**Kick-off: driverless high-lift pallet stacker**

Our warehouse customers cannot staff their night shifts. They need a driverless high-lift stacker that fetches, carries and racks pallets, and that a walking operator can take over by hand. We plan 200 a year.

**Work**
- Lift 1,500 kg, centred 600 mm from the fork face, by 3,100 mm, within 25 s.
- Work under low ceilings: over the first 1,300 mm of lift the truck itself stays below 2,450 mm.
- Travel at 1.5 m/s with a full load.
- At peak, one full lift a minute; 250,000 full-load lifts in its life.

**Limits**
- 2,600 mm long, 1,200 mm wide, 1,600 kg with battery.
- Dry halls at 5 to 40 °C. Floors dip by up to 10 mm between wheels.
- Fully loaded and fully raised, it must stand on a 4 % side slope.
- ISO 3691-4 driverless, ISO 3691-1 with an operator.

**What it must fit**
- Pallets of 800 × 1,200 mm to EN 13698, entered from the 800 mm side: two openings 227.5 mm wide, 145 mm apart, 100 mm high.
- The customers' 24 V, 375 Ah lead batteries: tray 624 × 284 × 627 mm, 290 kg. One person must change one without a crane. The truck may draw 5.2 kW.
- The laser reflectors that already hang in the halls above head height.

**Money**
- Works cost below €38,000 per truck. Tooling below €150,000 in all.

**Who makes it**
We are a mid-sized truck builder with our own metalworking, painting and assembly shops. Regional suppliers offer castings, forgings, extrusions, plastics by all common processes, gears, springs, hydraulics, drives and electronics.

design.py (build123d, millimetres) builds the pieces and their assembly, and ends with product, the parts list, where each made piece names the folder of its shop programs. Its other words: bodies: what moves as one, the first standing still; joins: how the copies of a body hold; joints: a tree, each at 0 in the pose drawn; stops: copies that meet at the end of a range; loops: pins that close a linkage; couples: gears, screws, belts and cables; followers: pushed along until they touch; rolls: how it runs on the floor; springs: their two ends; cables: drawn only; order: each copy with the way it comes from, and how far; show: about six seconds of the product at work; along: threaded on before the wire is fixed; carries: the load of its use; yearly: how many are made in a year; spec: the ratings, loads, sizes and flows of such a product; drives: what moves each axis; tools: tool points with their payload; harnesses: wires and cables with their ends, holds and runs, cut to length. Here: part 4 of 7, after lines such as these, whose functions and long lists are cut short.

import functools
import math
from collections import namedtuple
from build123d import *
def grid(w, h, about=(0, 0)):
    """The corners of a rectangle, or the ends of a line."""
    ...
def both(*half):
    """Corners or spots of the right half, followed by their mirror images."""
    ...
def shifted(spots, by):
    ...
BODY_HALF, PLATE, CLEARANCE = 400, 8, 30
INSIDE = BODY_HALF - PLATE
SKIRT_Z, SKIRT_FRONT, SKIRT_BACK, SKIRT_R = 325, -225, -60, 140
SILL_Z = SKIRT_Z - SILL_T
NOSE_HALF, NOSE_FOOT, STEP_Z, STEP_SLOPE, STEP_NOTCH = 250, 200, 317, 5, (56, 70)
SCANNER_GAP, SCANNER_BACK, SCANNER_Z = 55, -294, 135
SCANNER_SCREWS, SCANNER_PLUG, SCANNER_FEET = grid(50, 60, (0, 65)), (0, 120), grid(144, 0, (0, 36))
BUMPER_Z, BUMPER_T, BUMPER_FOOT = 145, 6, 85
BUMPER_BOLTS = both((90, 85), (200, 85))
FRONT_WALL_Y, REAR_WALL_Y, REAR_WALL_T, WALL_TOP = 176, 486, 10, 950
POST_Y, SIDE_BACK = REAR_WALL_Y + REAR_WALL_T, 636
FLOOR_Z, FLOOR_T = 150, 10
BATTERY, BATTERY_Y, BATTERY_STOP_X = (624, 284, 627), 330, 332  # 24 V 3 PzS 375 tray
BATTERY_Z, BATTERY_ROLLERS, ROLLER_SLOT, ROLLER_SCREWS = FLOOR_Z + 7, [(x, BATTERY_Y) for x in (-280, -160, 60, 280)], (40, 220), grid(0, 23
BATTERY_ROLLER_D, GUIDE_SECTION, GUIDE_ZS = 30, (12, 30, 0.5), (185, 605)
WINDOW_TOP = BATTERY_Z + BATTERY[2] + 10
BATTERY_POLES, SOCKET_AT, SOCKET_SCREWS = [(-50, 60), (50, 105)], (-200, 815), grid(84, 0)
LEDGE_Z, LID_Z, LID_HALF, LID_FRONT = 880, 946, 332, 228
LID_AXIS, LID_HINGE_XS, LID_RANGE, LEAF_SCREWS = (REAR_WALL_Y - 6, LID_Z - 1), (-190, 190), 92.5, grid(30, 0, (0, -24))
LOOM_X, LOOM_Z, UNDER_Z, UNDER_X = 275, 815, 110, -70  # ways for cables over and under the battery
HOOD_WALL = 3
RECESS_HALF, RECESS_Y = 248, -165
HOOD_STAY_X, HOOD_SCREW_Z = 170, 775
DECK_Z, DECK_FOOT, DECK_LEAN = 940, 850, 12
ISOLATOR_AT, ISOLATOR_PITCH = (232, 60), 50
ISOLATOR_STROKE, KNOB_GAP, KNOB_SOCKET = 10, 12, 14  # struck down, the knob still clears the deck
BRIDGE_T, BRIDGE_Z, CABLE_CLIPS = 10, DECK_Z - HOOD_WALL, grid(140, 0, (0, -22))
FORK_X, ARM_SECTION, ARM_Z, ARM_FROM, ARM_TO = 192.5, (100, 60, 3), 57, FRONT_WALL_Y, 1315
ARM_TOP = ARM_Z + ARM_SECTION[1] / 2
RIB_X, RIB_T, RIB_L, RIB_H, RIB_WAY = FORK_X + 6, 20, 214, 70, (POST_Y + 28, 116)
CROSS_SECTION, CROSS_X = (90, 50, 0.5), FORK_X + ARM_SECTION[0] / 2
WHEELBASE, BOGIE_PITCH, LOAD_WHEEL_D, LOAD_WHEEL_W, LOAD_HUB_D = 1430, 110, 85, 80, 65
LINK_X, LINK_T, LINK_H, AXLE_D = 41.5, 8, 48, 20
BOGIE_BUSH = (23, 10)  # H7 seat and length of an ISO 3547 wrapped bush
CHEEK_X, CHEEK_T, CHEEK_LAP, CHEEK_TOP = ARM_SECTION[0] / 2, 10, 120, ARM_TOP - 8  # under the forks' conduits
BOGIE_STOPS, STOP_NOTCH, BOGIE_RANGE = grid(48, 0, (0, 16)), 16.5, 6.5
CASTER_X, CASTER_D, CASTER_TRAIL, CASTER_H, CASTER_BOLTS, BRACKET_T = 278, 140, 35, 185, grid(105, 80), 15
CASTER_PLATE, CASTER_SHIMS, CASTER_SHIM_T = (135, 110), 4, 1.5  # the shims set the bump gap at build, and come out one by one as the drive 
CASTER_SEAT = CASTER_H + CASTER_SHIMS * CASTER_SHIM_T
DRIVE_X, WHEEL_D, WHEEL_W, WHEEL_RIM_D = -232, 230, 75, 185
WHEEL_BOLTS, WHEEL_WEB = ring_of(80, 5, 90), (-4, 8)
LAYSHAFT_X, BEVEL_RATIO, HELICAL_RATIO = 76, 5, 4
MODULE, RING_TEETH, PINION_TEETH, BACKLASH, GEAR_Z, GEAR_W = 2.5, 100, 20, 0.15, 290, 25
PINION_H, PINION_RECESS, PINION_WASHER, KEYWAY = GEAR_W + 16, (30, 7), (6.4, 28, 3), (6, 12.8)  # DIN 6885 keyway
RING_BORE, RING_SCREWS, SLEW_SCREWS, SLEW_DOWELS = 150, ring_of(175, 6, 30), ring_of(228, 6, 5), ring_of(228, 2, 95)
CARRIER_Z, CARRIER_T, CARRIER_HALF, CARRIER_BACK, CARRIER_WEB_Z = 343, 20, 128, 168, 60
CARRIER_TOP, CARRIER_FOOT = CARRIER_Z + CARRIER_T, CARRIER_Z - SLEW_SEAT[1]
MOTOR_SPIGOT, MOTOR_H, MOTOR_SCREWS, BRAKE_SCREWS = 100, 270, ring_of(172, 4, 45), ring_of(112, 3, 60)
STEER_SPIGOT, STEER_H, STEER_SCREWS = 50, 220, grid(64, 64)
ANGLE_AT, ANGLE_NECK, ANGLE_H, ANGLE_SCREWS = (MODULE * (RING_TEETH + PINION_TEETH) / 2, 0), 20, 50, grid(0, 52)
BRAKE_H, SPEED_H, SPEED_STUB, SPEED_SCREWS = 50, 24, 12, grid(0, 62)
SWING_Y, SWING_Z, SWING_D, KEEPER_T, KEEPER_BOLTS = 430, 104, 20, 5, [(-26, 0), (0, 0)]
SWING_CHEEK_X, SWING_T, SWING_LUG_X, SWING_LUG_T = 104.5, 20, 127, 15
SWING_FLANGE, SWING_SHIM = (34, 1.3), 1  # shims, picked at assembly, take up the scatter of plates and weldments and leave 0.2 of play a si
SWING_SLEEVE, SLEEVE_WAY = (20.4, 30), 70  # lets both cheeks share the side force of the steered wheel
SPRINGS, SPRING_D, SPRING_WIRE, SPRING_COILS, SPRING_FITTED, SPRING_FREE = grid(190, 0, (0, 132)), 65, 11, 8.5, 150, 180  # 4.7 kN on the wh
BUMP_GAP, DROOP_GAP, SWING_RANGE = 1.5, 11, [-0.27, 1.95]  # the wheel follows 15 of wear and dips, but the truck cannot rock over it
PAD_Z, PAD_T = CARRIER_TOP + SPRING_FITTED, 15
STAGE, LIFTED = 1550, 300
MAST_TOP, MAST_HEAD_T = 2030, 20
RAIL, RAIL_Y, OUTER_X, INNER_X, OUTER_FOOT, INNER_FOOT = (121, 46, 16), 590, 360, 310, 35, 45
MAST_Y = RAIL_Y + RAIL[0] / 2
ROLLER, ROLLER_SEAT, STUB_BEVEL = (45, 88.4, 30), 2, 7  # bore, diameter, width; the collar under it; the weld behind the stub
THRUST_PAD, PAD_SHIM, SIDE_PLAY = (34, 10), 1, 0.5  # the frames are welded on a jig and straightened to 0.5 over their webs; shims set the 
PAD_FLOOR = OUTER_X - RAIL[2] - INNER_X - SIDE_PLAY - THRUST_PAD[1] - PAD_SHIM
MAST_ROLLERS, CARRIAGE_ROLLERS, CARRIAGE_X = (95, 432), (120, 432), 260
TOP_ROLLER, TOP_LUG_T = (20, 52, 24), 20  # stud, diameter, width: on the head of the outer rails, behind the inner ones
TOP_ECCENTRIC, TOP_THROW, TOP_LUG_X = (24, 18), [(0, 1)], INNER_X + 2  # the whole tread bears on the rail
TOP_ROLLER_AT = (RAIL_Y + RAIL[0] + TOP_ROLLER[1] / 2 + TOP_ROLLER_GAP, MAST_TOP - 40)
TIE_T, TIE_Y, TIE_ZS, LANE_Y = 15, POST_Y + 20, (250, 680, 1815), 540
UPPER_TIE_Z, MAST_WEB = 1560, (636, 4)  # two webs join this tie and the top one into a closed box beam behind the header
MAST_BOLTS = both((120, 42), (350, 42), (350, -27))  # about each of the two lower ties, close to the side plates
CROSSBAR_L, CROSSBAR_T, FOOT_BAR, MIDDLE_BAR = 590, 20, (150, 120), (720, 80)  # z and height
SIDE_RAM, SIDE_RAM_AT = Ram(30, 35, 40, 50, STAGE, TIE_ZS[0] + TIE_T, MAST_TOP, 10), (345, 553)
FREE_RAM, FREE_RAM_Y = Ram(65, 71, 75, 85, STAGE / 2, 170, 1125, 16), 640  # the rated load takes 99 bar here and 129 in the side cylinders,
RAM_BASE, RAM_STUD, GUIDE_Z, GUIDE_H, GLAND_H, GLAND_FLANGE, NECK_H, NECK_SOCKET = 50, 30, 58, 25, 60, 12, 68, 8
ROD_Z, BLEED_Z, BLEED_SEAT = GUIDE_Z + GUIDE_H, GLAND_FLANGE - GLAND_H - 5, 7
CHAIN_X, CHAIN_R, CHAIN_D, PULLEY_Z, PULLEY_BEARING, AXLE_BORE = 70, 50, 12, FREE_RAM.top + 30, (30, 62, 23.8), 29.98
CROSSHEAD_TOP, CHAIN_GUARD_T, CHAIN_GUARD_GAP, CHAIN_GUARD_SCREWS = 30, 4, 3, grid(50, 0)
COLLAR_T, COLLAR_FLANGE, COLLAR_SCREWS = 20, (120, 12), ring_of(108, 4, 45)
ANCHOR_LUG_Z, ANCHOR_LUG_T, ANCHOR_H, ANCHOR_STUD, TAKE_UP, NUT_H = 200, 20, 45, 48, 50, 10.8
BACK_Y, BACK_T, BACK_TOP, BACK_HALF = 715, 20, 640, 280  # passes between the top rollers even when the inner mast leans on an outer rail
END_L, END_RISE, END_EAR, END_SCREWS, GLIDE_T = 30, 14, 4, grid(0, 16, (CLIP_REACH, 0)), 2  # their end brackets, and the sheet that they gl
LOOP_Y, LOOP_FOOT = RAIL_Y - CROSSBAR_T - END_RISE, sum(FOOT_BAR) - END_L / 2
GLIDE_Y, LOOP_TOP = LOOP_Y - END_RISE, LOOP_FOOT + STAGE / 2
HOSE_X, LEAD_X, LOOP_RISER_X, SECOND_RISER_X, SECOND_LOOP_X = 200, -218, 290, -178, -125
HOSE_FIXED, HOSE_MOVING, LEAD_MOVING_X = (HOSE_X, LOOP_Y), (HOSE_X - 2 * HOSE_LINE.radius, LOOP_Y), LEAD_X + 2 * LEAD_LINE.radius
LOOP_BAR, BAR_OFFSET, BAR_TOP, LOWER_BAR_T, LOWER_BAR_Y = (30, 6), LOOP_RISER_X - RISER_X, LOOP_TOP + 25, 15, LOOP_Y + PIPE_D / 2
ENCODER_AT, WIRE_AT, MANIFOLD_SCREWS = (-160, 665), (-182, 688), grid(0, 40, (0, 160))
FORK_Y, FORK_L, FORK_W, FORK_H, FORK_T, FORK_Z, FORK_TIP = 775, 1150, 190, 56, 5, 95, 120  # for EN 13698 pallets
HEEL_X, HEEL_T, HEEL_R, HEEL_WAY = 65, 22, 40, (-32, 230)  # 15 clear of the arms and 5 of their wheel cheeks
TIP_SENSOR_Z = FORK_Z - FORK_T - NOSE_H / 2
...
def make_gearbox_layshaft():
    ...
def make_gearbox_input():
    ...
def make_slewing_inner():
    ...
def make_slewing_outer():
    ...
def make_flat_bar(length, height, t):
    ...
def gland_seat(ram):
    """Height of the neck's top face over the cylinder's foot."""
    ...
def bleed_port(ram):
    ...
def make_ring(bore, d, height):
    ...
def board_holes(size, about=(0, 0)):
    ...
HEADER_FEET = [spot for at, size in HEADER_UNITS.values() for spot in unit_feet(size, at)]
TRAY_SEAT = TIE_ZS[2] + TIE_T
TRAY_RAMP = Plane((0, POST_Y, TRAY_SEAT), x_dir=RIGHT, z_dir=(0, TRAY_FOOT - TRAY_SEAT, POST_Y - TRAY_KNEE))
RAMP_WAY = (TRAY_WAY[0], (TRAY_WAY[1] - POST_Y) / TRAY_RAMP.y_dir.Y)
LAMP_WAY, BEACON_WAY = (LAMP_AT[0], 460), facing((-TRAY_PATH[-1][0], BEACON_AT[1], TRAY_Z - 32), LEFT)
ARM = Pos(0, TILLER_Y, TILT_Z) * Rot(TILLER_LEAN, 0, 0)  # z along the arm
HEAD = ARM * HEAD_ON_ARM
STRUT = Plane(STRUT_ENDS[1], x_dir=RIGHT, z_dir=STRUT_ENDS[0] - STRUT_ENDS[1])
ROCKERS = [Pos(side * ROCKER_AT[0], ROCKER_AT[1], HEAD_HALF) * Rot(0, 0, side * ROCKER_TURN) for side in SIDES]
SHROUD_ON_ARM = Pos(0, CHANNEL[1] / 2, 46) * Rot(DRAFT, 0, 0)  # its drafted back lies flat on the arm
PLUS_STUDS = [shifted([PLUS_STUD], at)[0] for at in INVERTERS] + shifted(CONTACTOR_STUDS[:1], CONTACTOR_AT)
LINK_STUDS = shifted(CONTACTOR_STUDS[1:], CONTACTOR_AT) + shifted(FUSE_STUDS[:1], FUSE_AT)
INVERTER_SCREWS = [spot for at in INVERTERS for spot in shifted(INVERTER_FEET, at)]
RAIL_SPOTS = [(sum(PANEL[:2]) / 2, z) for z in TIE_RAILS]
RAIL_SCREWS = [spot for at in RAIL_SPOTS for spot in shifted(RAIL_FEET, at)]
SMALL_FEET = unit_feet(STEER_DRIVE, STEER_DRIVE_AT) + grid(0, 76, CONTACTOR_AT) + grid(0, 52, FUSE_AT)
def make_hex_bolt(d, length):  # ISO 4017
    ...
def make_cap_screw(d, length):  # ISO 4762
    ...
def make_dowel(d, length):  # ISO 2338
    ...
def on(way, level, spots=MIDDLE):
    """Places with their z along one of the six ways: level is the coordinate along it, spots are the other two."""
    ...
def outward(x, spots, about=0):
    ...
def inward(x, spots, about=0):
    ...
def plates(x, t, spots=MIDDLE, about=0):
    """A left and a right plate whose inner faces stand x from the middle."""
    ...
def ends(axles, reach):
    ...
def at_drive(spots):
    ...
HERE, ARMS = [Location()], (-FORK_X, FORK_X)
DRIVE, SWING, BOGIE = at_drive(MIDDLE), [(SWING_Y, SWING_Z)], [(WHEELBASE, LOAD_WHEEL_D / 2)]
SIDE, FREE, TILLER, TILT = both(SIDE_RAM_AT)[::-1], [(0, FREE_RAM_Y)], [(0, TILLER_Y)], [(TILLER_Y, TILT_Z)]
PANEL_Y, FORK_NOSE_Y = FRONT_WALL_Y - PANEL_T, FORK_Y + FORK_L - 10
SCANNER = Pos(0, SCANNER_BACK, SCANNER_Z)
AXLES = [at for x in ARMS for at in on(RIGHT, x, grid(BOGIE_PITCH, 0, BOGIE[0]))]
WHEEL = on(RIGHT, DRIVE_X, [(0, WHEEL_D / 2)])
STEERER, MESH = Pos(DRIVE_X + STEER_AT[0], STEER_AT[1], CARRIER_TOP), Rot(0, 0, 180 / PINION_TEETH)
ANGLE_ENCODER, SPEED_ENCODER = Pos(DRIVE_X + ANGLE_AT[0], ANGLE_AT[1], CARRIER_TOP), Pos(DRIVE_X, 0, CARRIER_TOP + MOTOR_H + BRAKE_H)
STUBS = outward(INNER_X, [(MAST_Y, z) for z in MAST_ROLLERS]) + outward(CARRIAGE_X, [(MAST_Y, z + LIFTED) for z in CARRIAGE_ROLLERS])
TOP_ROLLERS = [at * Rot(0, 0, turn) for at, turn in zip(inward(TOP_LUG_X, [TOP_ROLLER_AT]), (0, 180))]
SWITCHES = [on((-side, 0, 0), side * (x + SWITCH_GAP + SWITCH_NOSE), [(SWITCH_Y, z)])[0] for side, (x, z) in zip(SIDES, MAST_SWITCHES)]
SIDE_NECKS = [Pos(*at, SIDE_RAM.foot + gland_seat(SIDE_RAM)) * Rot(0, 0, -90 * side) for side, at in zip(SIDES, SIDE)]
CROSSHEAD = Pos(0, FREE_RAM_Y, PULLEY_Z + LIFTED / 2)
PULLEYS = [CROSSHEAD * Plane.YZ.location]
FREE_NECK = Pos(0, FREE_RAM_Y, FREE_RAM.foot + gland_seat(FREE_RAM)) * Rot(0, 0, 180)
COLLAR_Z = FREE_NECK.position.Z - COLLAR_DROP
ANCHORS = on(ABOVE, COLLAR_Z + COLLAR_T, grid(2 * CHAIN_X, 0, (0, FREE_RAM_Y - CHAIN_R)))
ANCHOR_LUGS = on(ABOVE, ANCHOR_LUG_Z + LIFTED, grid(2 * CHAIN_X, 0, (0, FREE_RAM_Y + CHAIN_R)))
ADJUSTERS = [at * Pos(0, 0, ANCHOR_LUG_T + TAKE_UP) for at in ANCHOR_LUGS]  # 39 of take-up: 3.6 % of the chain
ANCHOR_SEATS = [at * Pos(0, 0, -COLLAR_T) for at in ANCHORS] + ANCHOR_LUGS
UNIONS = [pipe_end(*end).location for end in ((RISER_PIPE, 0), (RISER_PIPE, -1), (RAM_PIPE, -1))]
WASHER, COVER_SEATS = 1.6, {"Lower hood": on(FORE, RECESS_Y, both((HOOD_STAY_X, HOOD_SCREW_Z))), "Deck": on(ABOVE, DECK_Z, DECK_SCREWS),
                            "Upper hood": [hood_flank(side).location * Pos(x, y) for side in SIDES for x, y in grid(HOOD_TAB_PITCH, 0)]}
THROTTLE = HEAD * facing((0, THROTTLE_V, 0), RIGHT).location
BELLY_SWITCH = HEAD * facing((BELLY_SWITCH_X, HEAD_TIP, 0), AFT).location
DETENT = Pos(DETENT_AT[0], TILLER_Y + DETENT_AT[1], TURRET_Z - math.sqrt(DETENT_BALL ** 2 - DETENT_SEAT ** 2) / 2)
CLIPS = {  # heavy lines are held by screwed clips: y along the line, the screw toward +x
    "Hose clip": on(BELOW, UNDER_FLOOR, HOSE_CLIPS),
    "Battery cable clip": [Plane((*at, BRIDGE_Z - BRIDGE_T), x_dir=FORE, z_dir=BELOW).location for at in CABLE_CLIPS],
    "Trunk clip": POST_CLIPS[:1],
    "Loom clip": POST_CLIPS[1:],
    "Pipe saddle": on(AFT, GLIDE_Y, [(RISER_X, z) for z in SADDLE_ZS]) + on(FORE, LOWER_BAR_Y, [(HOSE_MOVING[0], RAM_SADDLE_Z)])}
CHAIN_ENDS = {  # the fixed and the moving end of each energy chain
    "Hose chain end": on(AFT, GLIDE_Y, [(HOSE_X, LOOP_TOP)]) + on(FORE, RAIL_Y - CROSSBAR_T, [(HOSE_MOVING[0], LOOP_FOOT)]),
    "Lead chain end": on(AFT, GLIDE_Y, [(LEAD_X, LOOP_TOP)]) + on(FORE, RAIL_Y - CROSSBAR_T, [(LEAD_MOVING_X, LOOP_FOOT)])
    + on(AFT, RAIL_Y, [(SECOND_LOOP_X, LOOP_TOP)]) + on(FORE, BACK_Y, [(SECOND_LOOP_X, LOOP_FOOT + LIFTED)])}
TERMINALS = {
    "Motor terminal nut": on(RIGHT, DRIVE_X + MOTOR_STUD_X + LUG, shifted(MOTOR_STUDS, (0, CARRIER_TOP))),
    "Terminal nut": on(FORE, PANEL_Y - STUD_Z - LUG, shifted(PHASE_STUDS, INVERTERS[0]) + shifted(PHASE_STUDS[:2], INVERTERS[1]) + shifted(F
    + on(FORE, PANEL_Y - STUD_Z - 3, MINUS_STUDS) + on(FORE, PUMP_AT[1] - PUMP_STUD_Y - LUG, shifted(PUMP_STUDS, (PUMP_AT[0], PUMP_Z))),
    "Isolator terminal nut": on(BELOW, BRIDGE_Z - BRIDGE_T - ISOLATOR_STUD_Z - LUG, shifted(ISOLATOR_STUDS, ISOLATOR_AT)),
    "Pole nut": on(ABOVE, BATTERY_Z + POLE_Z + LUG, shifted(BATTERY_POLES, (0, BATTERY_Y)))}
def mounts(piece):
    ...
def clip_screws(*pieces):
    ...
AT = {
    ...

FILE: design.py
    "Skirt corner": [Pos(0, 0, (SILL_Z + CLEARANCE) / 2) * Rot(0, turn, 0) for turn in (180, 0)],
    "Skirt front": on(FORE, SKIRT_FRONT + PLATE),
    "Sill": on(ABOVE, SILL_Z),
    "Left nose band": on(ABOVE, NOSE_FOOT),
    "Right nose band": on(ABOVE, NOSE_FOOT),
    "Step plate": [Pos(0, SKIRT_FRONT, STEP_Z) * Rot(STEP_SLOPE, 0, 0)],
    "Hood stay": on(ABOVE, SKIRT_Z, grid(2 * HOOD_STAY_X, 0, (-17, RECESS_Y + HOOD_WALL))),
    "Hood tab": [hood_flank(side).offset(-HOOD_WALL - 6).location for side in SIDES],
    "Window lintel": plates(INSIDE - 15, 15, [((FRONT_WALL_Y + PLATE + REAR_WALL_Y) / 2, WINDOW_TOP)]),
    "Battery guide": on(RIGHT, -INSIDE, [(REAR_WALL_Y - GUIDE_SECTION[0] / 2, z) for z in GUIDE_ZS]),
    "Tiller bridge": on(ABOVE, BRIDGE_Z - BRIDGE_T),
    "Bridge gusset": [at * Rot(0, 0, 180) for at in plates(75, PLATE, [(FRONT_WALL_Y, BRIDGE_Z - BRIDGE_T)])],
    "Caster bracket": on(ABOVE, CASTER_SEAT, [(CASTER_X, 0)]),
    "Spring pad": on(ABOVE, PAD_Z, at_drive(SPRINGS)),
    "Pad gusset": [at * Rot(0, 180, 0) for x, _ in at_drive(SPRINGS) for at in plates(28, PLATE, [(FRONT_WALL_Y, PAD_Z + PAD_T)], x + PLATE)],
    "Swing lug": plates(SWING_LUG_X, SWING_LUG_T, SWING, DRIVE_X),
    "Left support arm": on(FORE, ARM_TO, [(-FORK_X, ARM_Z)]),
    "Right support arm": on(FORE, ARM_TO, [(FORK_X, ARM_Z)]),
    "Arm web": plates(FORK_X + 10, 12, [(ARM_FROM, ARM_TOP)]),
    "Arm rib": plates(RIB_X, RIB_T, [(POST_Y, ARM_TOP)]),
    "Cross member": plates(CROSS_X, INSIDE - CROSS_X, [(POST_Y + CROSS_SECTION[0] / 2, ARM_Z)]),
    "Wheel cheek": [at for x in ARMS for at in plates(CHEEK_X, CHEEK_T, BOGIE, x)],
    "Bumper plate": on(ABOVE, BUMPER_Z - BUMPER_T),
    "Bumper band": on(ABOVE, CLEARANCE),
    "Bumper bar": on(FORE, SKIRT_FRONT),
    "Bumper bolt": on(AFT, SKIRT_FRONT + PLATE, BUMPER_BOLTS),
    "Scanner bracket": [SCANNER],
    "Front scanner": [SCANNER],
    "Scanner window": [SCANNER * Pos(0, -58, 13)],
    "Scanner screw": on(AFT, SCANNER_BACK + 3, shifted(SCANNER_SCREWS, (0, SCANNER_Z))),
    "Scanner bracket screw": on(FORE, SKIRT_FRONT - 3, shifted(SCANNER_FEET, (0, SCANNER_Z))),
    "Bogie link": [at for x in ARMS for at in plates(LINK_X, LINK_T, BOGIE, x)],
    "Bogie bush": [at for x in ARMS for at in inward(LINK_X + LINK_T, BOGIE, x)],
    "Bogie pin": [at for x in ARMS for at in on(RIGHT, x, BOGIE)],
    "Bogie dowel": on(BELOW, CHEEK_TOP, [spot for x in ARMS for spot in grid(2 * CHEEK_X + CHEEK_T, 0, (x, WHEELBASE))]),
    "Bogie stop": [at for x in ARMS for at in inward(CHEEK_X + CHEEK_T, shifted(BOGIE_STOPS, BOGIE[0]), x)],
    "Load wheel axle": AXLES,
    "Axle dowel": on(BELOW, LOAD_WHEEL_D / 2 + 20, [spot for x in ARMS for spot in grid(2 * LINK_X + LINK_T, BOGIE_PITCH, (x, WHEELBASE))]),
    "Load wheel hub": AXLES,
    "Load wheel tyre": AXLES,
    "Wheel bearing inner": ends(AXLES, LOAD_WHEEL_W / 2 - 14),
    "Wheel bearing outer": ends(AXLES, LOAD_WHEEL_W / 2 - 14),
    "Wheel shim": ends(AXLES, LOAD_WHEEL_W / 2),
    "Caster shim": [Pos(CASTER_X, 0, CASTER_SEAT - (k + 1) * CASTER_SHIM_T) for k in range(CASTER_SHIMS)],
    "Caster plate": on(ABOVE, CASTER_H, [(CASTER_X, 0)]),
    "Caster fork": on(ABOVE, CASTER_H, [(CASTER_X, 0)]),
    "Caster wheel": on(RIGHT, CASTER_X, [(CASTER_TRAIL, CASTER_D / 2)]),
    "Caster bolt": on(BELOW, CASTER_H - 8, shifted(CASTER_BOLTS, (CASTER_X, 0))),
    "Carrier plate": on(ABOVE, CARRIER_Z, DRIVE),
    "Carrier cheek": plates(SWING_CHEEK_X, SWING_T, MIDDLE, DRIVE_X),
    "Carrier web": on(FORE, CARRIER_BACK, [(DRIVE_X, CARRIER_WEB_Z)]),
    "Swing bush": inward(SWING_CHEEK_X + SWING_T, SWING, DRIVE_X),
    "Swing shim": inward(SWING_LUG_X, SWING, DRIVE_X),
    "Swing pin": on(RIGHT, DRIVE_X, SWING),
    "Swing sleeve": on(RIGHT, DRIVE_X - SWING_CHEEK_X + 0.2, SWING),
    "Pin keeper": on(RIGHT, DRIVE_X + SWING_LUG_X + SWING_LUG_T, SWING),
    "Keeper bolt": on(RIGHT, DRIVE_X + SWING_LUG_X + SWING_LUG_T + KEEPER_T, shifted(KEEPER_BOLTS, SWING[0])),
    "Stop post": on(ABOVE, CARRIER_TOP, at_drive(SPRINGS)),
    "Carrier spring": on(ABOVE, CARRIER_TOP, at_drive(SPRINGS)),
    "Droop washer": on(ABOVE, PAD_Z + PAD_T + DROOP_GAP, at_drive(SPRINGS)),
    "Droop bolt": on(ABOVE, PAD_Z + PAD_T + DROOP_GAP + 4, at_drive(SPRINGS)),
    "Slewing outer ring": on(ABOVE, GEAR_Z + GEAR_W, DRIVE),
    "Slewing inner ring": on(ABOVE, GEAR_Z + GEAR_W, DRIVE),
    "Slewing bolt": on(ABOVE, CARRIER_TOP, at_drive(SLEW_SCREWS)),
    "Slewing dowel": on(BELOW, CARRIER_TOP, at_drive(SLEW_DOWELS)),
    "Ring gear": on(ABOVE, GEAR_Z, DRIVE),
    "Ring gear screw": on(ABOVE, GEAR_Z + GEAR_W + 16, at_drive(RING_SCREWS)),
    "Gearbox case": on(ABOVE, 0, DRIVE),
    "Gearbox output": WHEEL,
    "Gearbox layshaft": on(ABOVE, 0, at_drive([(LAYSHAFT_X, 0)])),
    "Gearbox input": on(ABOVE, 0, DRIVE),
    "Drive wheel hub": WHEEL,
    "Drive tyre": WHEEL,
    "Wheel bolt": on(LEFT, DRIVE_X + WHEEL_WEB[0], shifted(WHEEL_BOLTS, (0, WHEEL_D / 2))),
    "Traction motor": on(ABOVE, CARRIER_TOP, DRIVE),
    "Traction rotor": on(ABOVE, CARRIER_TOP, DRIVE),
    "Motor screw": on(ABOVE, CARRIER_TOP + 12, at_drive(MOTOR_SCREWS)),
    "Brake": on(ABOVE, CARRIER_TOP + MOTOR_H, DRIVE),
    "Brake disc": on(ABOVE, CARRIER_TOP + MOTOR_H, DRIVE),
    "Brake screw": on(ABOVE, CARRIER_TOP + MOTOR_H + BRAKE_H, at_drive(BRAKE_SCREWS)),
    "Speed encoder": [SPEED_ENCODER],
    "Speed encoder rotor": [SPEED_ENCODER * Pos(0, 0, 3.1)],
    "Speed encoder screw": [SPEED_ENCODER * Pos(x, y, SPEED_H) for x, y in SPEED_SCREWS],
    "Steering motor": [STEERER],
    "Steering rotor": [STEERER],
    "Steering shaft": [STEERER * MESH],
    "Steering motor screw": [STEERER * Pos(x, y, 10) for x, y in STEER_SCREWS],
    "Steering pinion": [STEERER * MESH * Pos(0, 0, GEAR_Z - CARRIER_TOP)],
    "Pinion set screw": [STEERER * MESH * facing((20.4, 0, GEAR_Z + GEAR_W + 8 - CARRIER_TOP), RIGHT).location],
    "Pinion washer": [STEERER * PINION_SEAT.location],
    "Pinion end screw": [STEERER * PINION_SEAT.offset(PINION_WASHER[2]).location],
    "Angle encoder": [ANGLE_ENCODER],
    "Measuring pinion": [ANGLE_ENCODER * MESH],
    "Angle encoder screw": [ANGLE_ENCODER * Pos(x, y, 4) for x, y in ANGLE_SCREWS],
    "Outer rail": [Pos(side * OUTER_X, MAST_Y, OUTER_FOOT) * Rot(0, 0, side * 90) for side in SIDES],
    "Foot tie": on(ABOVE, TIE_ZS[0]),
    "Middle tie": on(ABOVE, TIE_ZS[1]) + on(ABOVE, UPPER_TIE_Z),
    "Top tie": on(ABOVE, TIE_ZS[2]),
    "Mast web": [on(FORE, y, [(0, UPPER_TIE_Z + TIE_T)])[0] for y in (LANE_Y - 1, TIE_Y + 1 + MAST_WEB[1])],
    "Mast flange": on(FORE, TIE_Y, [(0, z) for z in TIE_ZS[:2]]),
    "Top roller lug": plates(TOP_LUG_X, TOP_LUG_T, [TOP_ROLLER_AT]),
    "Top roller stud": TOP_ROLLERS,
    "Top roller": [at * Pos(0, 0, TOP_ROLLER[2] / 2 + 0.9) for at in TOP_ROLLERS],
    "Top roller nut": outward(TOP_LUG_X + TOP_LUG_T, [TOP_ROLLER_AT]),
    "Sensor tab": [at * Pos(0, 0, -TAB_T) for at in SWITCHES],
    "Mast switch": SWITCHES,
    "Mast switch nut": [at * Pos(0, 0, -TAB_T) * Rot(180, 0, 0) for at in SWITCHES],
    "Mast flag": [SWITCHES[0] * Pos(0, 0, SWITCH_NOSE + SWITCH_GAP)],
    "Outer loop bar": on(FORE, GLIDE_Y, [(x, TIE_ZS[1] + TIE_T) for x in (-LOOP_RISER_X, LEAD_X + BAR_OFFSET, HOSE_X + BAR_OFFSET, LOOP_RISER_X)]),
    "Riser bar": on(FORE, GLIDE_Y, grid(2 * LOOP_RISER_X, 0, (0, TIE_ZS[0] + TIE_T))),
    "Loop guide": on(FORE, GLIDE_Y),
    "Mast bolt": on(FORE, REAR_WALL_Y, [(x, z + tie) for tie in TIE_ZS[:2] for x, z in MAST_BOLTS]),
    "Inner rail": [Pos(side * INNER_X, MAST_Y, INNER_FOOT) * Rot(0, 0, side * 90) for side in SIDES],
    "Foot crossbar": on(FORE, RAIL_Y, [(0, FOOT_BAR[0])]),
    "Middle crossbar": on(FORE, RAIL_Y, [(0, MIDDLE_BAR[0])]),
    "Mast head": on(ABOVE, MAST_TOP),
    "Ram shelf": on(ABOVE, FREE_RAM.foot - TIE_T, FREE),
    "Shelf gusset": plates(FREE_RAM.tube / 2 + 2, PLATE, [(RAIL_Y, FREE_RAM.foot)]),
    "Ram stay": on(ABOVE, MIDDLE_BAR[0] + 30, FREE),
    "Lower loop bar": on(FORE, LOWER_BAR_Y + LOWER_BAR_T, [(LEAD_MOVING_X, sum(FOOT_BAR))]),
    "Upper loop bar": on(FORE, RAIL_Y, [(x, sum(MIDDLE_BAR)) for x in (SECOND_RISER_X, SECOND_LOOP_X + BAR_OFFSET)]),
    "Roller stub": STUBS,
    "Roller shim": [at * Pos(0, 0, PAD_FLOOR) for at in STUBS],
    "Thrust pad": [at * Pos(0, 0, PAD_FLOOR + PAD_SHIM + THRUST_PAD[1] / 2) for at in STUBS],
    "Roller inner": [at * Pos(0, 0, ROLLER_SEAT) for at in STUBS],
    "Roller outer": [at * Pos(0, 0, ROLLER_SEAT) for at in STUBS],
    "Side cylinder base": on(ABOVE, SIDE_RAM.foot, SIDE),
    "Side cylinder tube": on(ABOVE, SIDE_RAM.foot + RAM_BASE, SIDE),
    "Side cylinder neck": SIDE_NECKS,
    "Bleed plug": [*[at * bleed_port(SIDE_RAM).location for at in SIDE_NECKS], FREE_NECK * bleed_port(FREE_RAM).location],
    "Side gland": on(ABOVE, SIDE_RAM.foot + gland_seat(SIDE_RAM), SIDE),
    "Side gland O-ring": on(ABOVE, SIDE_RAM.foot + gland_seat(SIDE_RAM) - 38.65, SIDE),
    "Side rod seal": on(ABOVE, SIDE_RAM.foot + gland_seat(SIDE_RAM) - 8, SIDE),
    "Side wiper": on(ABOVE, SIDE_RAM.foot + gland_seat(SIDE_RAM) + GLAND_FLANGE - 5, SIDE),
    "Side plunger": on(ABOVE, SIDE_RAM.foot + ROD_Z, SIDE),
    "Side plunger guide": on(ABOVE, SIDE_RAM.foot + GUIDE_Z, SIDE),
    "Side guide screw": on(BELOW, SIDE_RAM.foot + GUIDE_Z, SIDE),
    "Side cylinder nut": on(BELOW, SIDE_RAM.foot - TIE_T, SIDE),
    "Side elbow": [at * Rot(0, 0, turn) for at, turn in zip(on(BELOW, SIDE_RAM.foot - 28, SIDE), (40, 140))],
    "Free-lift cylinder base": on(ABOVE, FREE_RAM.foot, FREE),
    "Free-lift cylinder tube": on(ABOVE, FREE_RAM.foot + RAM_BASE, FREE),
    "Free-lift cylinder neck": [FREE_NECK],
    "Free-lift gland": on(ABOVE, FREE_RAM.foot + gland_seat(FREE_RAM), FREE),
    "Free-lift gland O-ring": on(ABOVE, FREE_RAM.foot + gland_seat(FREE_RAM) - 38.65, FREE),
    "Free-lift rod seal": on(ABOVE, FREE_RAM.foot + gland_seat(FREE_RAM) - 8, FREE),
    "Free-lift wiper": on(ABOVE, FREE_RAM.foot + gland_seat(FREE_RAM) + GLAND_FLANGE - 5, FREE),
    "Free-lift rod": on(ABOVE, FREE_RAM.foot + ROD_Z + LIFTED / 2, FREE),
    "Free-lift plunger guide": on(ABOVE, FREE_RAM.foot + GUIDE_Z + LIFTED / 2, FREE),
    "Free-lift guide screw": on(BELOW, FREE_RAM.foot + GUIDE_Z + LIFTED / 2, FREE),
    "Free-lift cylinder nut": on(BELOW, FREE_RAM.foot - TIE_T, FREE),
    "Free-lift elbow": on(BELOW, FREE_RAM.foot - 28, FREE),
    "Riser pipe": HERE,
    "Ram pipe": HERE,
    "Hose union": UNIONS,
    "Pipe saddle": CLIPS["Pipe saddle"],
    "Saddle screw": clip_screws("Pipe saddle"),
    "Hose energy chain": [Pos(*HOSE_FIXED, LOOP_TOP - END_L / 2) * Rot(0, 0, 180)],
    "Mast energy chain": [Pos(LEAD_X, LOOP_Y, LOOP_TOP - END_L / 2)],
    "Carriage energy chain": [Pos(SECOND_LOOP_X, RAIL_Y + END_RISE, LOOP_TOP - END_L / 2) * Rot(0, 0, 90)],
    "Hose chain end": CHAIN_ENDS["Hose chain end"],
    "Lead chain end": CHAIN_ENDS["Lead chain end"],
    "Chain end screw": [at * Pos(x, y, END_EAR) for places in CHAIN_ENDS.values() for at in places for x, y in END_SCREWS],
    "Plunger bolt": on(ABOVE, MAST_TOP + MAST_HEAD_T, SIDE),
    "Chain collar": on(ABOVE, COLLAR_Z, FREE),
    "Collar screw": on(ABOVE, COLLAR_Z + COLLAR_T + COLLAR_FLANGE[1], shifted(COLLAR_SCREWS, FREE[0])),
    "Crosshead": [CROSSHEAD],
    "Pulley axle": PULLEYS,
    "Crosshead screw": [CROSSHEAD * Pos(0, 0, CROSSHEAD_TOP)],
    "Pulley spacer": ends(PULLEYS, 50),
    "Pulley bearing inner": ends(PULLEYS, CHAIN_X - PULLEY_BEARING[2] / 2),
    "Pulley bearing outer": ends(PULLEYS, CHAIN_X - PULLEY_BEARING[2] / 2),
    "Chain pulley": ends(PULLEYS, CHAIN_X),
    "Pulley washer": ends(PULLEYS, CHAIN_X + PULLEY_BEARING[2] / 2),
    "Pulley bolt": ends(PULLEYS, CHAIN_X + PULLEY_BEARING[2] / 2 + 3),
    "Chain guard": [CROSSHEAD * Pos(0, 0, CROSSHEAD_TOP)],
    "Chain guard screw": [CROSSHEAD * Pos(x, y, CROSSHEAD_TOP + CHAIN_GUARD_T) for x, y in CHAIN_GUARD_SCREWS],
    "Chain anchor": ANCHORS,
    "Chain adjuster": ADJUSTERS,
    "Adjuster nut": [at * Pos(0, 0, ANCHOR_LUG_T) for at in ANCHOR_LUGS],
    "Anchor nut": [at * Pos(0, 0, -NUT_H) for at in ANCHOR_SEATS],
    "Anchor lock nut": [at * Pos(0, 0, -2 * NUT_H) for at in ANCHOR_SEATS],
    "Manifold": [Plane((0, POST_Y, 0), x_dir=LEFT, z_dir=AFT).location],
    "Manifold screw": on(AFT, POST_Y + 32, MANIFOLD_SCREWS),
    "Height encoder": on(ABOVE, ARM_TOP, [ENCODER_AT]),
    "Encoder screw": on(ABOVE, ARM_TOP + 4, grid(0, 76, ENCODER_AT)),
    "Carriage plate": on(FORE, BACK_Y + BACK_T, [(0, LIFTED)]),
    "Carriage cheek": plates(CARRIAGE_X - 20, 20, [(MAST_Y, LIFTED)]),
    "Anchor lug": ANCHOR_LUGS,
    "Draw-wire lug": on(ABOVE, ANCHOR_LUG_Z + LIFTED, [WIRE_AT]),
    "Fork heel": [at for x in ARMS for at in plates(HEEL_X, HEEL_T, [(FORK_Y, LIFTED)], x)],
    "Fork back": on(FORE, FORK_Y, [(x, LIFTED) for x in ARMS]),
    "Fork blade": on(ABOVE, FORK_Z + LIFTED, [(x, FORK_Y) for x in ARMS]),
    "Fork nose": on(ABOVE, TIP_SENSOR_Z + LIFTED, [(x, FORK_NOSE_Y) for x in ARMS]),
    "Fork conduit": on(AFT, FORK_Y + CONDUIT_SPAN[0], grid(2 * (FORK_X - HEEL_X) + CONDUIT[1], 0, (0, FORK_Z - FORK_T - CONDUIT[1] / 2 + LIFTED))),
    "Fork tip sensor": on(AFT, FORK_NOSE_Y, [(x, TIP_SENSOR_Z + LIFTED) for x in ARMS]),
    "Tip sensor nut": on(FORE, FORK_NOSE_Y - FORK_T, [(x, TIP_SENSOR_Z + LIFTED) for x in ARMS]),
    "Load sensor": on(AFT, BACK_Y + BACK_T, shifted([LOAD_SENSOR_AT], (0, LIFTED))),
    "Sensor splitter": on(AFT, BACK_Y + BACK_T, shifted([SPLITTER_AT], (0, LIFTED))),
    "Carriage sensor screw": on(AFT, BACK_Y + BACK_T + 4, shifted(CARRIAGE_SCREWS, (0, LIFTED))),
    "Left post": HERE,
    "Right post": HERE,
    "Post bolt": on(FORE, REAR_WALL_Y, both(*POST_BOLTS)),
    "Post nut": on(AFT, POST_Y + POST_T, both(*POST_BOLTS)),
    "Mast guard": on(FORE, POST_Y),
    "Guard washer": on(FORE, POST_Y - GUARD_T, both(*GUARD_SCREWS)),
    "Guard nut": on(AFT, POST_Y + POST_T, both(*GUARD_SCREWS)[::-1]),
    "Guard screw": on(FORE, POST_Y - GUARD_T - 2, both(*GUARD_SCREWS)),
    "Head panel": HERE,

    "Head panel screw": outward(INSIDE + 2 + COVER_PLAY, HEAD_PANEL_SCREWS),
    "Header back": HERE,
    "Header bolt": on(FORE, POST_Y - HEADER_T, both(*HEADER_BOLTS)),
    "Header nut": on(AFT, POST_Y + POST_T, both(*HEADER_BOLTS)),
    "Console": HERE,
    "Header roof": on(ABOVE, HEADER_TOP - HEADER_T),
    "Header floor": on(ABOVE, HEADER_FOOT),
    "Console nut": outward(HEADER_HALF - HEADER_T - CONSOLE_PLAY, HEADER_SCREWS),
    "Console screw": outward(HEADER_HALF, HEADER_SCREWS),
    "Header cover": HERE,
    "Header cover nut": inward(HEADER_HALF - HEADER_T, COVER_SCREWS),
    "Header cover screw": outward(HEADER_HALF + 2 + COVER_PLAY, COVER_SCREWS),
    "Computer": on(FORE, POST_Y - HEADER_T, HEADER_UNITS["Computer"][:1]),
    "Safety controller": on(FORE, POST_Y - HEADER_T, HEADER_UNITS["Safety controller"][:1]),
    "Radio": on(FORE, POST_Y - HEADER_T, HEADER_UNITS["Radio"][:1]),
    "Converter": on(FORE, POST_Y - HEADER_T, HEADER_UNITS["Converter"][:1]),
    "Header unit screw": on(FORE, POST_Y - HEADER_T - 3, HEADER_FEET),
    "Header unit nut": on(AFT, POST_Y, HEADER_FEET),
    "Header board": on(FORE, POST_Y - HEADER_T - SPACER_H, [HEADER_BOARD_AT]),
    "Header board spacer": on(FORE, POST_Y - HEADER_T, board_holes(HEADER_BOARD, HEADER_BOARD_AT)),
    "Header board screw": on(FORE, POST_Y - HEADER_T - SPACER_H - BOARD_T, board_holes(HEADER_BOARD, HEADER_BOARD_AT)),
    "Display": on(FORE, HEADER_Y, [(0, DISPLAY_Z)]),
    "Display glass": on(FORE, HEADER_Y, [(0, DISPLAY_Z)]),
    "Display screw": on(AFT, HEADER_Y + HEADER_T, shifted(DISPLAY_SCREWS, (0, DISPLAY_Z))),
    "Start button": on(FORE, HEADER_Y, [(BUTTON_XS[0], DISPLAY_Z)]),
    "Hold button": on(FORE, HEADER_Y, [(BUTTON_XS[1], DISPLAY_Z)]),
    "Reset button": on(FORE, HEADER_Y, [(BUTTON_XS[2], DISPLAY_Z)]),
    "Mode button": on(FORE, HEADER_Y, [(BUTTON_XS[3], DISPLAY_Z)]),
    "Key switch": on(FORE, HEADER_Y, [(KEY_X, DISPLAY_Z)]),
    "Button nut": on(AFT, HEADER_Y + HEADER_T, [(x, DISPLAY_Z) for x in (*BUTTON_XS, KEY_X)]),
    "Stop button": outward(INSIDE, [STOP_BUTTON_AT]),
    "Stop mushroom": outward(INSIDE + 42, [STOP_BUTTON_AT]),
    "Stop button nut": inward(INSIDE - POST_T, [STOP_BUTTON_AT]),
    "Flasher": outward(HEADER_HALF, [FLASHER_AT]),
    "Flasher nut": inward(HEADER_HALF - HEADER_T, [FLASHER_AT]),
    "Aerial": on(ABOVE, HEADER_TOP, AERIALS),
    "Aerial nut": on(BELOW, HEADER_TOP - HEADER_T, AERIALS),
    "Horn": on(BELOW, HEADER_FOOT, [HORN_AT]),
    "Horn nut": on(ABOVE, HEADER_FOOT + HEADER_T, [HORN_AT]),
    "Tray floor": HERE,
    "Tray band": HERE,
    "Tray top": on(ABOVE, TRAY_Z - TRAY_T),
    "Tray bolt": on(ABOVE, TRAY_SEAT + 3, TRAY_BOLTS),
    "Laser bracket": on(ABOVE, TRAY_Z, [LASER_AT]),
    "Navigation laser": on(ABOVE, LASER_Z, [LASER_AT]),
    "Laser screw": on(BELOW, LASER_Z - 3, shifted(LASER_SCREWS, LASER_AT)),
    "Beacon bracket": on(ABOVE, TRAY_Z, [BEACON_AT]),
    "Beacon": on(ABOVE, BEACON_Z, [BEACON_AT]),
    "Beacon nut": on(BELOW, BEACON_Z - 3, [BEACON_AT]),
    "Lamp frame": on(ABOVE, TRAY_Z, [LAMP_AT]),
    "Lamp roof": on(ABOVE, TRAY_Z, [LAMP_AT]),
    "Lamp roof screw": outward(LAMP_HALF + 2, shifted(ROOF_SCREWS, (LAMP_AT[1], TRAY_Z)), LAMP_AT[0]),
    "Spot lamp": on(ABOVE, TRAY_Z + 3, [LAMP_AT]),
    "Lamp screw": on(ABOVE, TRAY_Z + 7, shifted(LAMP_SCREWS, LAMP_AT)),
    "Tray screw": on(ABOVE, TRAY_Z + 3, BEACON_FEET + shifted(LASER_FEET, LASER_AT)),
    "Scanner wing": [Pos(0, 0, WING_Z + WING_H / 2) * Rot(0, turn, 0) for turn in (180, 0)],
    "Wing screw": outward(BODY_HALF + WING_T, shifted(WING_BOLTS, (0, WING_Z))),
    "Rear scanner": on(AFT, WING_Y + WING_T, grid(2 * REAR_SCANNER_X, 0, (0, WING_Z + WING_H / 2))),
    "Rear scanner screw": on(AFT, WING_Y + WING_T + 3, both(*grid(72, 0, (REAR_SCANNER_X, WING_Z + WING_H / 2)))),
    "Lower hood": on(ABOVE, SKIRT_Z),
    "Lower hood washer": COVER_SEATS["Lower hood"],
    "Lower hood screw": [at * Pos(0, 0, WASHER) for at in COVER_SEATS["Lower hood"]],
    "Lower hood nut": on(AFT, RECESS_Y + HOOD_WALL + 4, grid(2 * HOOD_STAY_X, 0, (0, HOOD_SCREW_Z))),
    "Upper hood": [SEAM.location],
    "Upper hood washer": COVER_SEATS["Upper hood"],
    "Upper hood screw": [at * Pos(0, 0, WASHER) for at in COVER_SEATS["Upper hood"]],
    "Deck": on(ABOVE, DECK_FOOT),
    "Deck washer": COVER_SEATS["Deck"],
    "Deck screw": [at * Pos(0, 0, WASHER) for at in COVER_SEATS["Deck"]],
    "Lid hinge": [Pos(x, *LID_AXIS) for x in LID_HINGE_XS],
    "Lid hinge leaf": [Pos(x, *LID_AXIS) for x in LID_HINGE_XS],
    "Lid hinge screw": on(FORE, REAR_WALL_Y - 3, LID_HINGE_SCREWS),
    "Battery lid": on(ABOVE, LEDGE_Z),
    "Lid screw": on(ABOVE, LID_Z, LID_SCREWS),
    "Tiller column": on(ABOVE, BRIDGE_Z, TILLER),
    "Column screw": on(ABOVE, BRIDGE_Z + 10, shifted(COLUMN_SCREWS[2:], TILLER[0])),
    "Swivel stop": on(ABOVE, BRIDGE_Z + 10, TILLER),
    "Swivel stop screw": on(ABOVE, BRIDGE_Z + 10 + SWIVEL_STOP_T, shifted(COLUMN_SCREWS[:2], TILLER[0])),
    "Detent plunger": [DETENT],
    "Detent ball": [DETENT],
    "Tiller bearing outer": on(ABOVE, COLUMN_FOOT, TILLER) + on(BELOW, COLUMN_TOP, TILLER),
    "Tiller bearing inner": on(ABOVE, COLUMN_FOOT, TILLER) + on(BELOW, COLUMN_TOP, TILLER),
    "Tiller spindle": on(ABOVE, COLUMN_TOP, TILLER),
    "Spindle nut": on(BELOW, COLUMN_FOOT, TILLER),
    "Swivel sensor": on(ABOVE, COLUMN_FOOT, TILLER),
    "Swivel sensor rotor": on(BELOW, COLUMN_FOOT - 13.1, TILLER),
    "Swivel sensor screw": on(BELOW, COLUMN_FOOT - 28, shifted(SENSOR_SCREWS, TILLER[0])),
    "Turret plate": on(ABOVE, TURRET_Z, TILLER),
    "Detent seat": on(ABOVE, TURRET_Z, shifted([DETENT_AT], TILLER[0])),
    "Swivel lug": on(FORE, TILLER_Y - COLUMN_D / 2 - 1.5, [(0, TURRET_Z - SWIVEL_LUG[1])]),
    "Tilt lug": plates(LUG_X, LUG_T, TILT),
    "Tilt bush": inward(LUG_X + LUG_T, TILT),
    "Tilt switch": on(RIGHT, -LUG_X - LUG_T - TILT_SWITCH[2], TILT),
    "Tilt switch screw": on(LEFT, -LUG_X - LUG_T - TILT_SWITCH[2], shifted(TILT_SWITCH_SCREWS, TILT[0])),
    "Strut foot pin": on(RIGHT, -18, shifted([STRUT_FOOT], TILT[0])),
    "Turret cover": on(ABOVE, TURRET_Z, TILLER),
    "Turret screw": outward(TURRET_D / 2, [(TILLER_Y, TURRET_Z + TURRET_PLATE[1] / 2)]),
    "Tiller arm": [ARM],
    "Head tongue": [HEAD * Pos(0, 0, -CORE_T)],
    "Head crossbar": [HEAD * Pos(0, 0, -2 * CORE_T)],
    "Tilt pin": on(RIGHT, -25, TILT),
    "Tilt stop pin": [ARM * at for at in on(RIGHT, -25, [(0, TILT_STOP_R)])],
    "Strut head pin": [ARM * at for at in on(RIGHT, -25, [(0, STRUT_HEAD)])],
    "Gas spring": [STRUT.location],
    "Gas spring rod": [STRUT.location],
    "Arm shroud": [ARM * SHROUD_ON_ARM],
    "Shroud screw": [ARM * at for at in on(AFT, CHANNEL[1] / 2 + SHROUD_WALL, SHROUD_SCREWS)],
    "Head back shell": [HEAD],
    "Head front shell": [HEAD],
    "Shell screw": [HEAD * at for at in on(BELOW, -HEAD_HALF, SHELL_SCREWS)],
    "Grip screw": [HEAD * at for at in on(ABOVE, CORE_T, both(*GRIP_SCREWS))],
    "Head screw": [HEAD * at for at in on(BELOW, HEAD_SEAT, HEAD_SCREWS)],
    "Loop grip": [HEAD * Rot(0, turn, 0) for turn in (180, 0)],
    "Tiller board": [HEAD * Pos(*TILLER_BOARD_AT, -20)],
    "Tiller board screw": [HEAD * at for at in on(ABOVE, BOARD_T - 20, board_holes(TILLER_BOARD, TILLER_BOARD_AT))],
    "Rocker key": [HEAD * at for at in ROCKERS],
    "Belly switch": [BELLY_SWITCH],
    "Belly plunger": [BELLY_SWITCH],
    "Belly pin": [HEAD * at for at in on(RIGHT, 0, [BELLY_HINGE])],
    "Horn key": [HEAD * at for at in on(BELOW, -HEAD_HALF, [HORN_KEY_AT])],
    "Key nut": [HEAD * at for at in on(BELOW, HEAD_HALF - HEAD_WALL, both(ROCKER_AT)[::-1]) + on(ABOVE, HEAD_WALL - HEAD_HALF, [HORN_KEY_AT])],
    "Belly button": [HEAD],
    "Throttle sensor": [THROTTLE],
    "Throttle rotor": [THROTTLE],
    "Throttle screw": [HEAD * at for at in on(BELOW, -HEAD_HALF, [(0, THROTTLE_V)])],
    "Throttle shaft": [THROTTLE],
    "Throttle wing": ends([THROTTLE * Rot(0, 0, 90)], THROTTLE_X[0]),
    "Battery": on(ABOVE, BATTERY_Z, [(0, BATTERY_Y)]),
    "Roller cassette": on(ABOVE, FLOOR_Z, BATTERY_ROLLERS),
    "Battery roller": on(AFT, BATTERY_Y, [(x, BATTERY_Z - BATTERY_ROLLER_D / 2) for x, _ in BATTERY_ROLLERS]),
    "Cassette screw": on(ABOVE, FLOOR_Z + 2.5, BED_SCREWS),
    "Battery stop": on(ABOVE, FLOOR_Z, both((BATTERY_STOP_X, BATTERY_Y))),
    "Battery stop bolt": on(ABOVE, FLOOR_Z + 20, grid(2 * BATTERY_STOP_X, 60, (0, BATTERY_Y - 60))),
    "Battery socket": on(AFT, FRONT_WALL_Y + PLATE, [SOCKET_AT]),
    "Socket screw": on(AFT, FRONT_WALL_Y + PLATE + 4, shifted(SOCKET_SCREWS, SOCKET_AT)),
    "Rubber mount": on(FORE, FRONT_WALL_Y, shifted(PUMP_MOUNTS, (PUMP_AT[0], PUMP_Z))) + on(ABOVE, TANK_Z - MOUNT_H, shifted(PUMP_FEET, PUMP_AT)),
    "Pump unit": on(ABOVE, PUMP_Z, [PUMP_AT]),
    "Pump screw": on(FORE, FRONT_WALL_Y - MOUNT_H - 8, shifted(PUMP_MOUNTS, (PUMP_AT[0], PUMP_Z))) + on(ABOVE, TANK_Z + 8, shifted(PUMP_FEET[:1], PUMP_AT)),
    "Controller plate": on(FORE, FRONT_WALL_Y),
    "Controller plate screw": on(FORE, PANEL_Y, PANEL_SCREWS),
    "Traction controller": on(FORE, PANEL_Y, INVERTERS[:1]),
    "Pump controller": on(FORE, PANEL_Y, INVERTERS[1:]),
    "Controller screw": on(FORE, PANEL_Y - 9, INVERTER_SCREWS),
    "Steering controller": on(FORE, PANEL_Y, [STEER_DRIVE_AT]),
    "Contactor": on(FORE, PANEL_Y, [CONTACTOR_AT]),
    "Main fuse": on(FORE, PANEL_Y, [FUSE_AT]),
    "Unit screw": on(FORE, PANEL_Y - 3, SMALL_FEET),
    "Plus bar": on(FORE, PANEL_Y - STUD_Z),
    "Minus bar": on(FORE, PANEL_Y - STUD_Z),
    "Fuse link bar": on(FORE, PANEL_Y - STUD_Z),
    "Bus bar nut": on(FORE, PANEL_Y - STUD_Z - 3, PLUS_STUDS + LINK_STUDS),
    "Terminal nut": TERMINALS["Terminal nut"],
    "Motor terminal nut": TERMINALS["Motor terminal nut"],
    "Isolator terminal nut": TERMINALS["Isolator terminal nut"],
    "Pole nut": TERMINALS["Pole nut"],
    "Pole boot": [at * Pos(0, 0, -LUG) for at in TERMINALS["Pole nut"]],
    "Tie rail": on(FORE, PANEL_Y, RAIL_SPOTS),
    "Tie rail screw": on(FORE, PANEL_Y - 2, RAIL_SCREWS),
    "Tie mount": mounts("Tie mount"),
    "Post tie mount": mounts("Post tie mount"),
    "Switch tie mount": mounts("Switch tie mount"),
    "Arm tie mount": [ARM * at for at in on(FORE, CHANNEL[1] / 2 - CHANNEL[2], [(0, 100)])],
    "Turret tie mount": mounts("Turret tie mount"),
    "Hose clip": CLIPS["Hose clip"],
    "Battery cable clip": CLIPS["Battery cable clip"],
    "Trunk clip": CLIPS["Trunk clip"],
    "Loom clip": CLIPS["Loom clip"],
    "Clip screw": clip_screws("Hose clip", "Battery cable clip"),
    "Post clip screw": on(FORE, POST_Y, both(POST_SCREW)),
    "Post clip nut": clip_screws("Trunk clip", "Loom clip"),
    "Fan": on(FORE, PANEL_Y, [FAN_AT]),
    "Fan screw": on(FORE, PANEL_Y - 38, shifted(FAN_SCREWS, FAN_AT)),
    "Interface board": on(FORE, PANEL_Y - SPACER_H, [MAIN_BOARD_AT]),
    "Interface board spacer": on(FORE, PANEL_Y, board_holes(MAIN_BOARD, MAIN_BOARD_AT)),
    "Interface board screw": on(FORE, PANEL_Y - SPACER_H - BOARD_T, board_holes(MAIN_BOARD, MAIN_BOARD_AT)),
    "Isolator": on(ABOVE, BRIDGE_Z - BRIDGE_T, [ISOLATOR_AT]),
    "Isolator stem": on(ABOVE, BRIDGE_Z - BRIDGE_T, [ISOLATOR_AT]),
    "Isolator screw": on(ABOVE, BRIDGE_Z, grid(ISOLATOR_PITCH, 0, ISOLATOR_AT)),
    "Isolator knob": on(ABOVE, DECK_Z + KNOB_GAP, [ISOLATOR_AT]),
    "Front grommet": on(AFT, FRONT_WALL_Y, both((LOOM_X, LOOM_Z))) + on(AFT, SKIRT_FRONT, [(0, SCANNER_PLUG[1] + SCANNER_Z)]),
    "Rear grommet": on(AFT, REAR_WALL_Y, both((LOOM_X, LOOM_Z)) + [(UNDER_X, UNDER_Z)]),
    "Header grommet": on(FORE, POST_Y, both(HEADER_WAY)),
    "Roof grommet": on(BELOW, HEADER_TOP, [TRAY_WAY]) + [TRAY_RAMP.location * Pos(*RAMP_WAY)],
    "Wing grommet": outward(INSIDE, shifted([WING_WAY], (0, WING_Z))),
    "Carriage grommet": on(AFT, BACK_Y, shifted([LEAD_HOLE], (0, LIFTED))),
    "Rib grommet": on(LEFT, -RIB_X, [RIB_WAY]),
    "Beacon grommet": [BEACON_WAY.offset(-3).location],
    "Lamp grommet": on(ABOVE, TRAY_Z - TRAY_T, [LAMP_WAY]),
}


def copies(name, piece):
    return [place * piece for place in AT[name]]


if __name__ == "__main__":
    assembly = Compound(children=[
        *copies("Battery floor", brushed(make_battery_floor())),  # Battery floor
        *copies("Front wall", brushed(make_front_wall())),  # Front wall
        *copies("Rear wall", make_rear_wall()),  # Rear wall
        *copies("Side plate", make_side_plate()),  # Side plate
        *copies("Skirt corner", brushed(make_skirt_corner(), PLATE)),  # Skirt corner
        *copies("Skirt front", brushed(make_skirt_front())),  # Skirt front
        *copies("Sill", brushed(make_sill())),  # Sill
        *copies("Left nose band", brushed(make_nose_band(-1), 3)),  # Left nose band
        *copies("Right nose band", brushed(make_nose_band(1), 3)),  # Right nose band
        *copies("Step plate", brushed(make_step_plate())),  # Step plate
        *copies("Hood stay", make_hood_stay()),  # Hood stay
        *copies("Hood tab", make_hood_tab()),  # Hood tab
        *copies("Window lintel", make_flat_bar(REAR_WALL_Y - FRONT_WALL_Y - PLATE, 39, 15)),  # Window lintel
        *copies("Battery guide", make_battery_guide()),  # Battery guide
        *copies("Tiller bridge", make_tiller_bridge()),  # Tiller bridge
        *copies("Bridge gusset", make_gusset(165, 70)),  # Bridge gusset
        *copies("Caster bracket", make_caster_bracket()),  # Caster bracket
        *copies("Spring pad", make_spring_pad()),  # Spring pad
        *copies("Pad gusset", make_gusset(70, 40)),  # Pad gusset
        *copies("Swing lug", make_swing_lug()),  # Swing lug
        *copies("Left support arm", dressed(make_support_arm(encoder=True))),  # Left support arm
        *copies("Right support arm", dressed(make_support_arm())),  # Right support arm
        *copies("Arm web", make_arm_web()),  # Arm web
        *copies("Arm rib", make_arm_rib()),  # Arm rib
        *copies("Cross member", make_cross_member()),  # Cross member
        *copies("Wheel cheek", brushed(make_wheel_cheek())),  # Wheel cheek
        *copies("Bumper plate", brushed(make_bumper_plate())),  # Bumper plate
        *copies("Bumper band", brushed(make_bumper_band(), BUMPER_T)),  # Bumper band
        *copies("Bumper bar", brushed(make_bumper_bar())),  # Bumper bar
        *copies("Bumper bolt", make_hex_bolt(12, 25)),  # Bumper bolt
        *copies("Scanner bracket", make_scanner_bracket()),  # Scanner bracket
        *copies("Front scanner", make_scanner_body()),  # Front scanner
        *copies("Scanner window", make_scanner_window()),  # Scanner window
        *copies("Scanner screw", make_cap_screw(5, 10)),  # Scanner screw
        *copies("Scanner bracket screw", make_cap_screw(6, 12)),  # Scanner bracket screw
        *copies("Bogie link", brushed(make_bogie_link())),  # Bogie link
        *copies("Bogie bush", make_ring(AXLE_D, BOGIE_BUSH[0] + 0.04, BOGIE_BUSH[1])),  # Bogie bush
        *copies("Bogie pin", make_bogie_pin()),  # Bogie pin
        *copies("Bogie dowel", make_dowel(4, 50)),  # Bogie dowel
        *copies("Bogie stop", make_dowel(10, 16)),  # Bogie stop
        *copies("Load wheel axle", make_wheel_axle()),  # Load wheel axle
        *copies("Axle dowel", make_dowel(4, 40)),  # Axle dowel
        *copies("Load wheel hub", make_load_wheel_hub()),  # Load wheel hub
        *copies("Load wheel tyre", make_tyre(LOAD_HUB_D, LOAD_WHEEL_D, LOAD_WHEEL_W, 4)),  # Load wheel tyre
        *copies("Wheel bearing inner", make_ring(20, 28.6, 14)),  # Wheel bearing inner
        *copies("Wheel bearing outer", make_ring(29.2, 47, 14)),  # Wheel bearing outer
        *copies("Wheel shim", make_ring(20.2, 28, LINK_X - LOAD_WHEEL_W / 2)),  # Wheel shim
        *copies("Caster shim", make_caster_shim()),  # Caster shim
        *copies("Caster plate", make_caster_plate()),  # Caster plate
        *copies("Caster fork", make_caster_fork()),  # Caster fork
        *copies("Caster wheel", make_tyre(20.1, CASTER_D, 55, 8)),  # Caster wheel
        *copies("Caster bolt", make_hex_bolt(10, 30)),  # Caster bolt
        *copies("Carrier plate", make_carrier_plate()),  # Carrier plate
        *copies("Carrier cheek", brushed(make_carrier_cheek())),  # Carrier cheek
        *copies("Carrier web", brushed(make_flat_bar(2 * SWING_CHEEK_X, CARRIER_FOOT - CARRIER_WEB_Z, 15))),  # Carrier web
        *copies("Swing bush", make_bush(SWING_D + 0.1, SWING_D + 5, SWING_T, *SWING_FLANGE)),  # Swing bush
        *copies("Swing shim", make_ring(20.2, 28, SWING_SHIM)),  # Swing shim
        *copies("Swing pin", make_swing_pin()),  # Swing pin
        *copies("Swing sleeve", make_ring(*SWING_SLEEVE, 2 * SWING_CHEEK_X - 0.4)),  # Swing sleeve
        *copies("Pin keeper", make_pin_keeper()),  # Pin keeper
        *copies("Keeper bolt", make_hex_bolt(8, 16)),  # Keeper bolt
        *copies("Stop post", make_stop_post()),  # Stop post
        *copies("Carrier spring", make_ring(SPRING_D - 2 * SPRING_WIRE, SPRING_D, SPRING_FITTED)),  # Carrier spring
        *copies("Droop washer", make_ring(10.5, 34, 4)),  # Droop washer
        *copies("Droop bolt", make_hex_bolt(10, 20)),  # Droop bolt
        *copies("Slewing outer ring", make_slewing_outer()),  # Slewing outer ring
        *copies("Slewing inner ring", make_slewing_inner()),  # Slewing inner ring
        *copies("Slewing bolt", make_cap_screw(10, 40)),  # Slewing bolt
        *copies("Slewing dowel", make_dowel(10, 35)),  # Slewing dowel
        *copies("Ring gear", make_ring_gear()),  # Ring gear
        *copies("Ring gear screw", make_cap_screw(8, 55)),  # Ring gear screw
        *copies("Gearbox case", make_gearbox_case()),  # Gearbox case
        *copies("Gearbox output", make_gearbox_output()),  # Gearbox output
        *copies("Gearbox layshaft", make_gearbox_layshaft()),  # Gearbox layshaft
        *copies("Gearbox input", make_gearbox_input()),  # Gearbox input
        *copies("Drive wheel hub", make_wheel_hub()),  # Drive wheel hub
        *copies("Drive tyre", make_tyre(WHEEL_RIM_D, WHEEL_D, WHEEL_W, 8)),  # Drive tyre
        *copies("Wheel bolt", make_hex_bolt(12, 25)),  # Wheel bolt
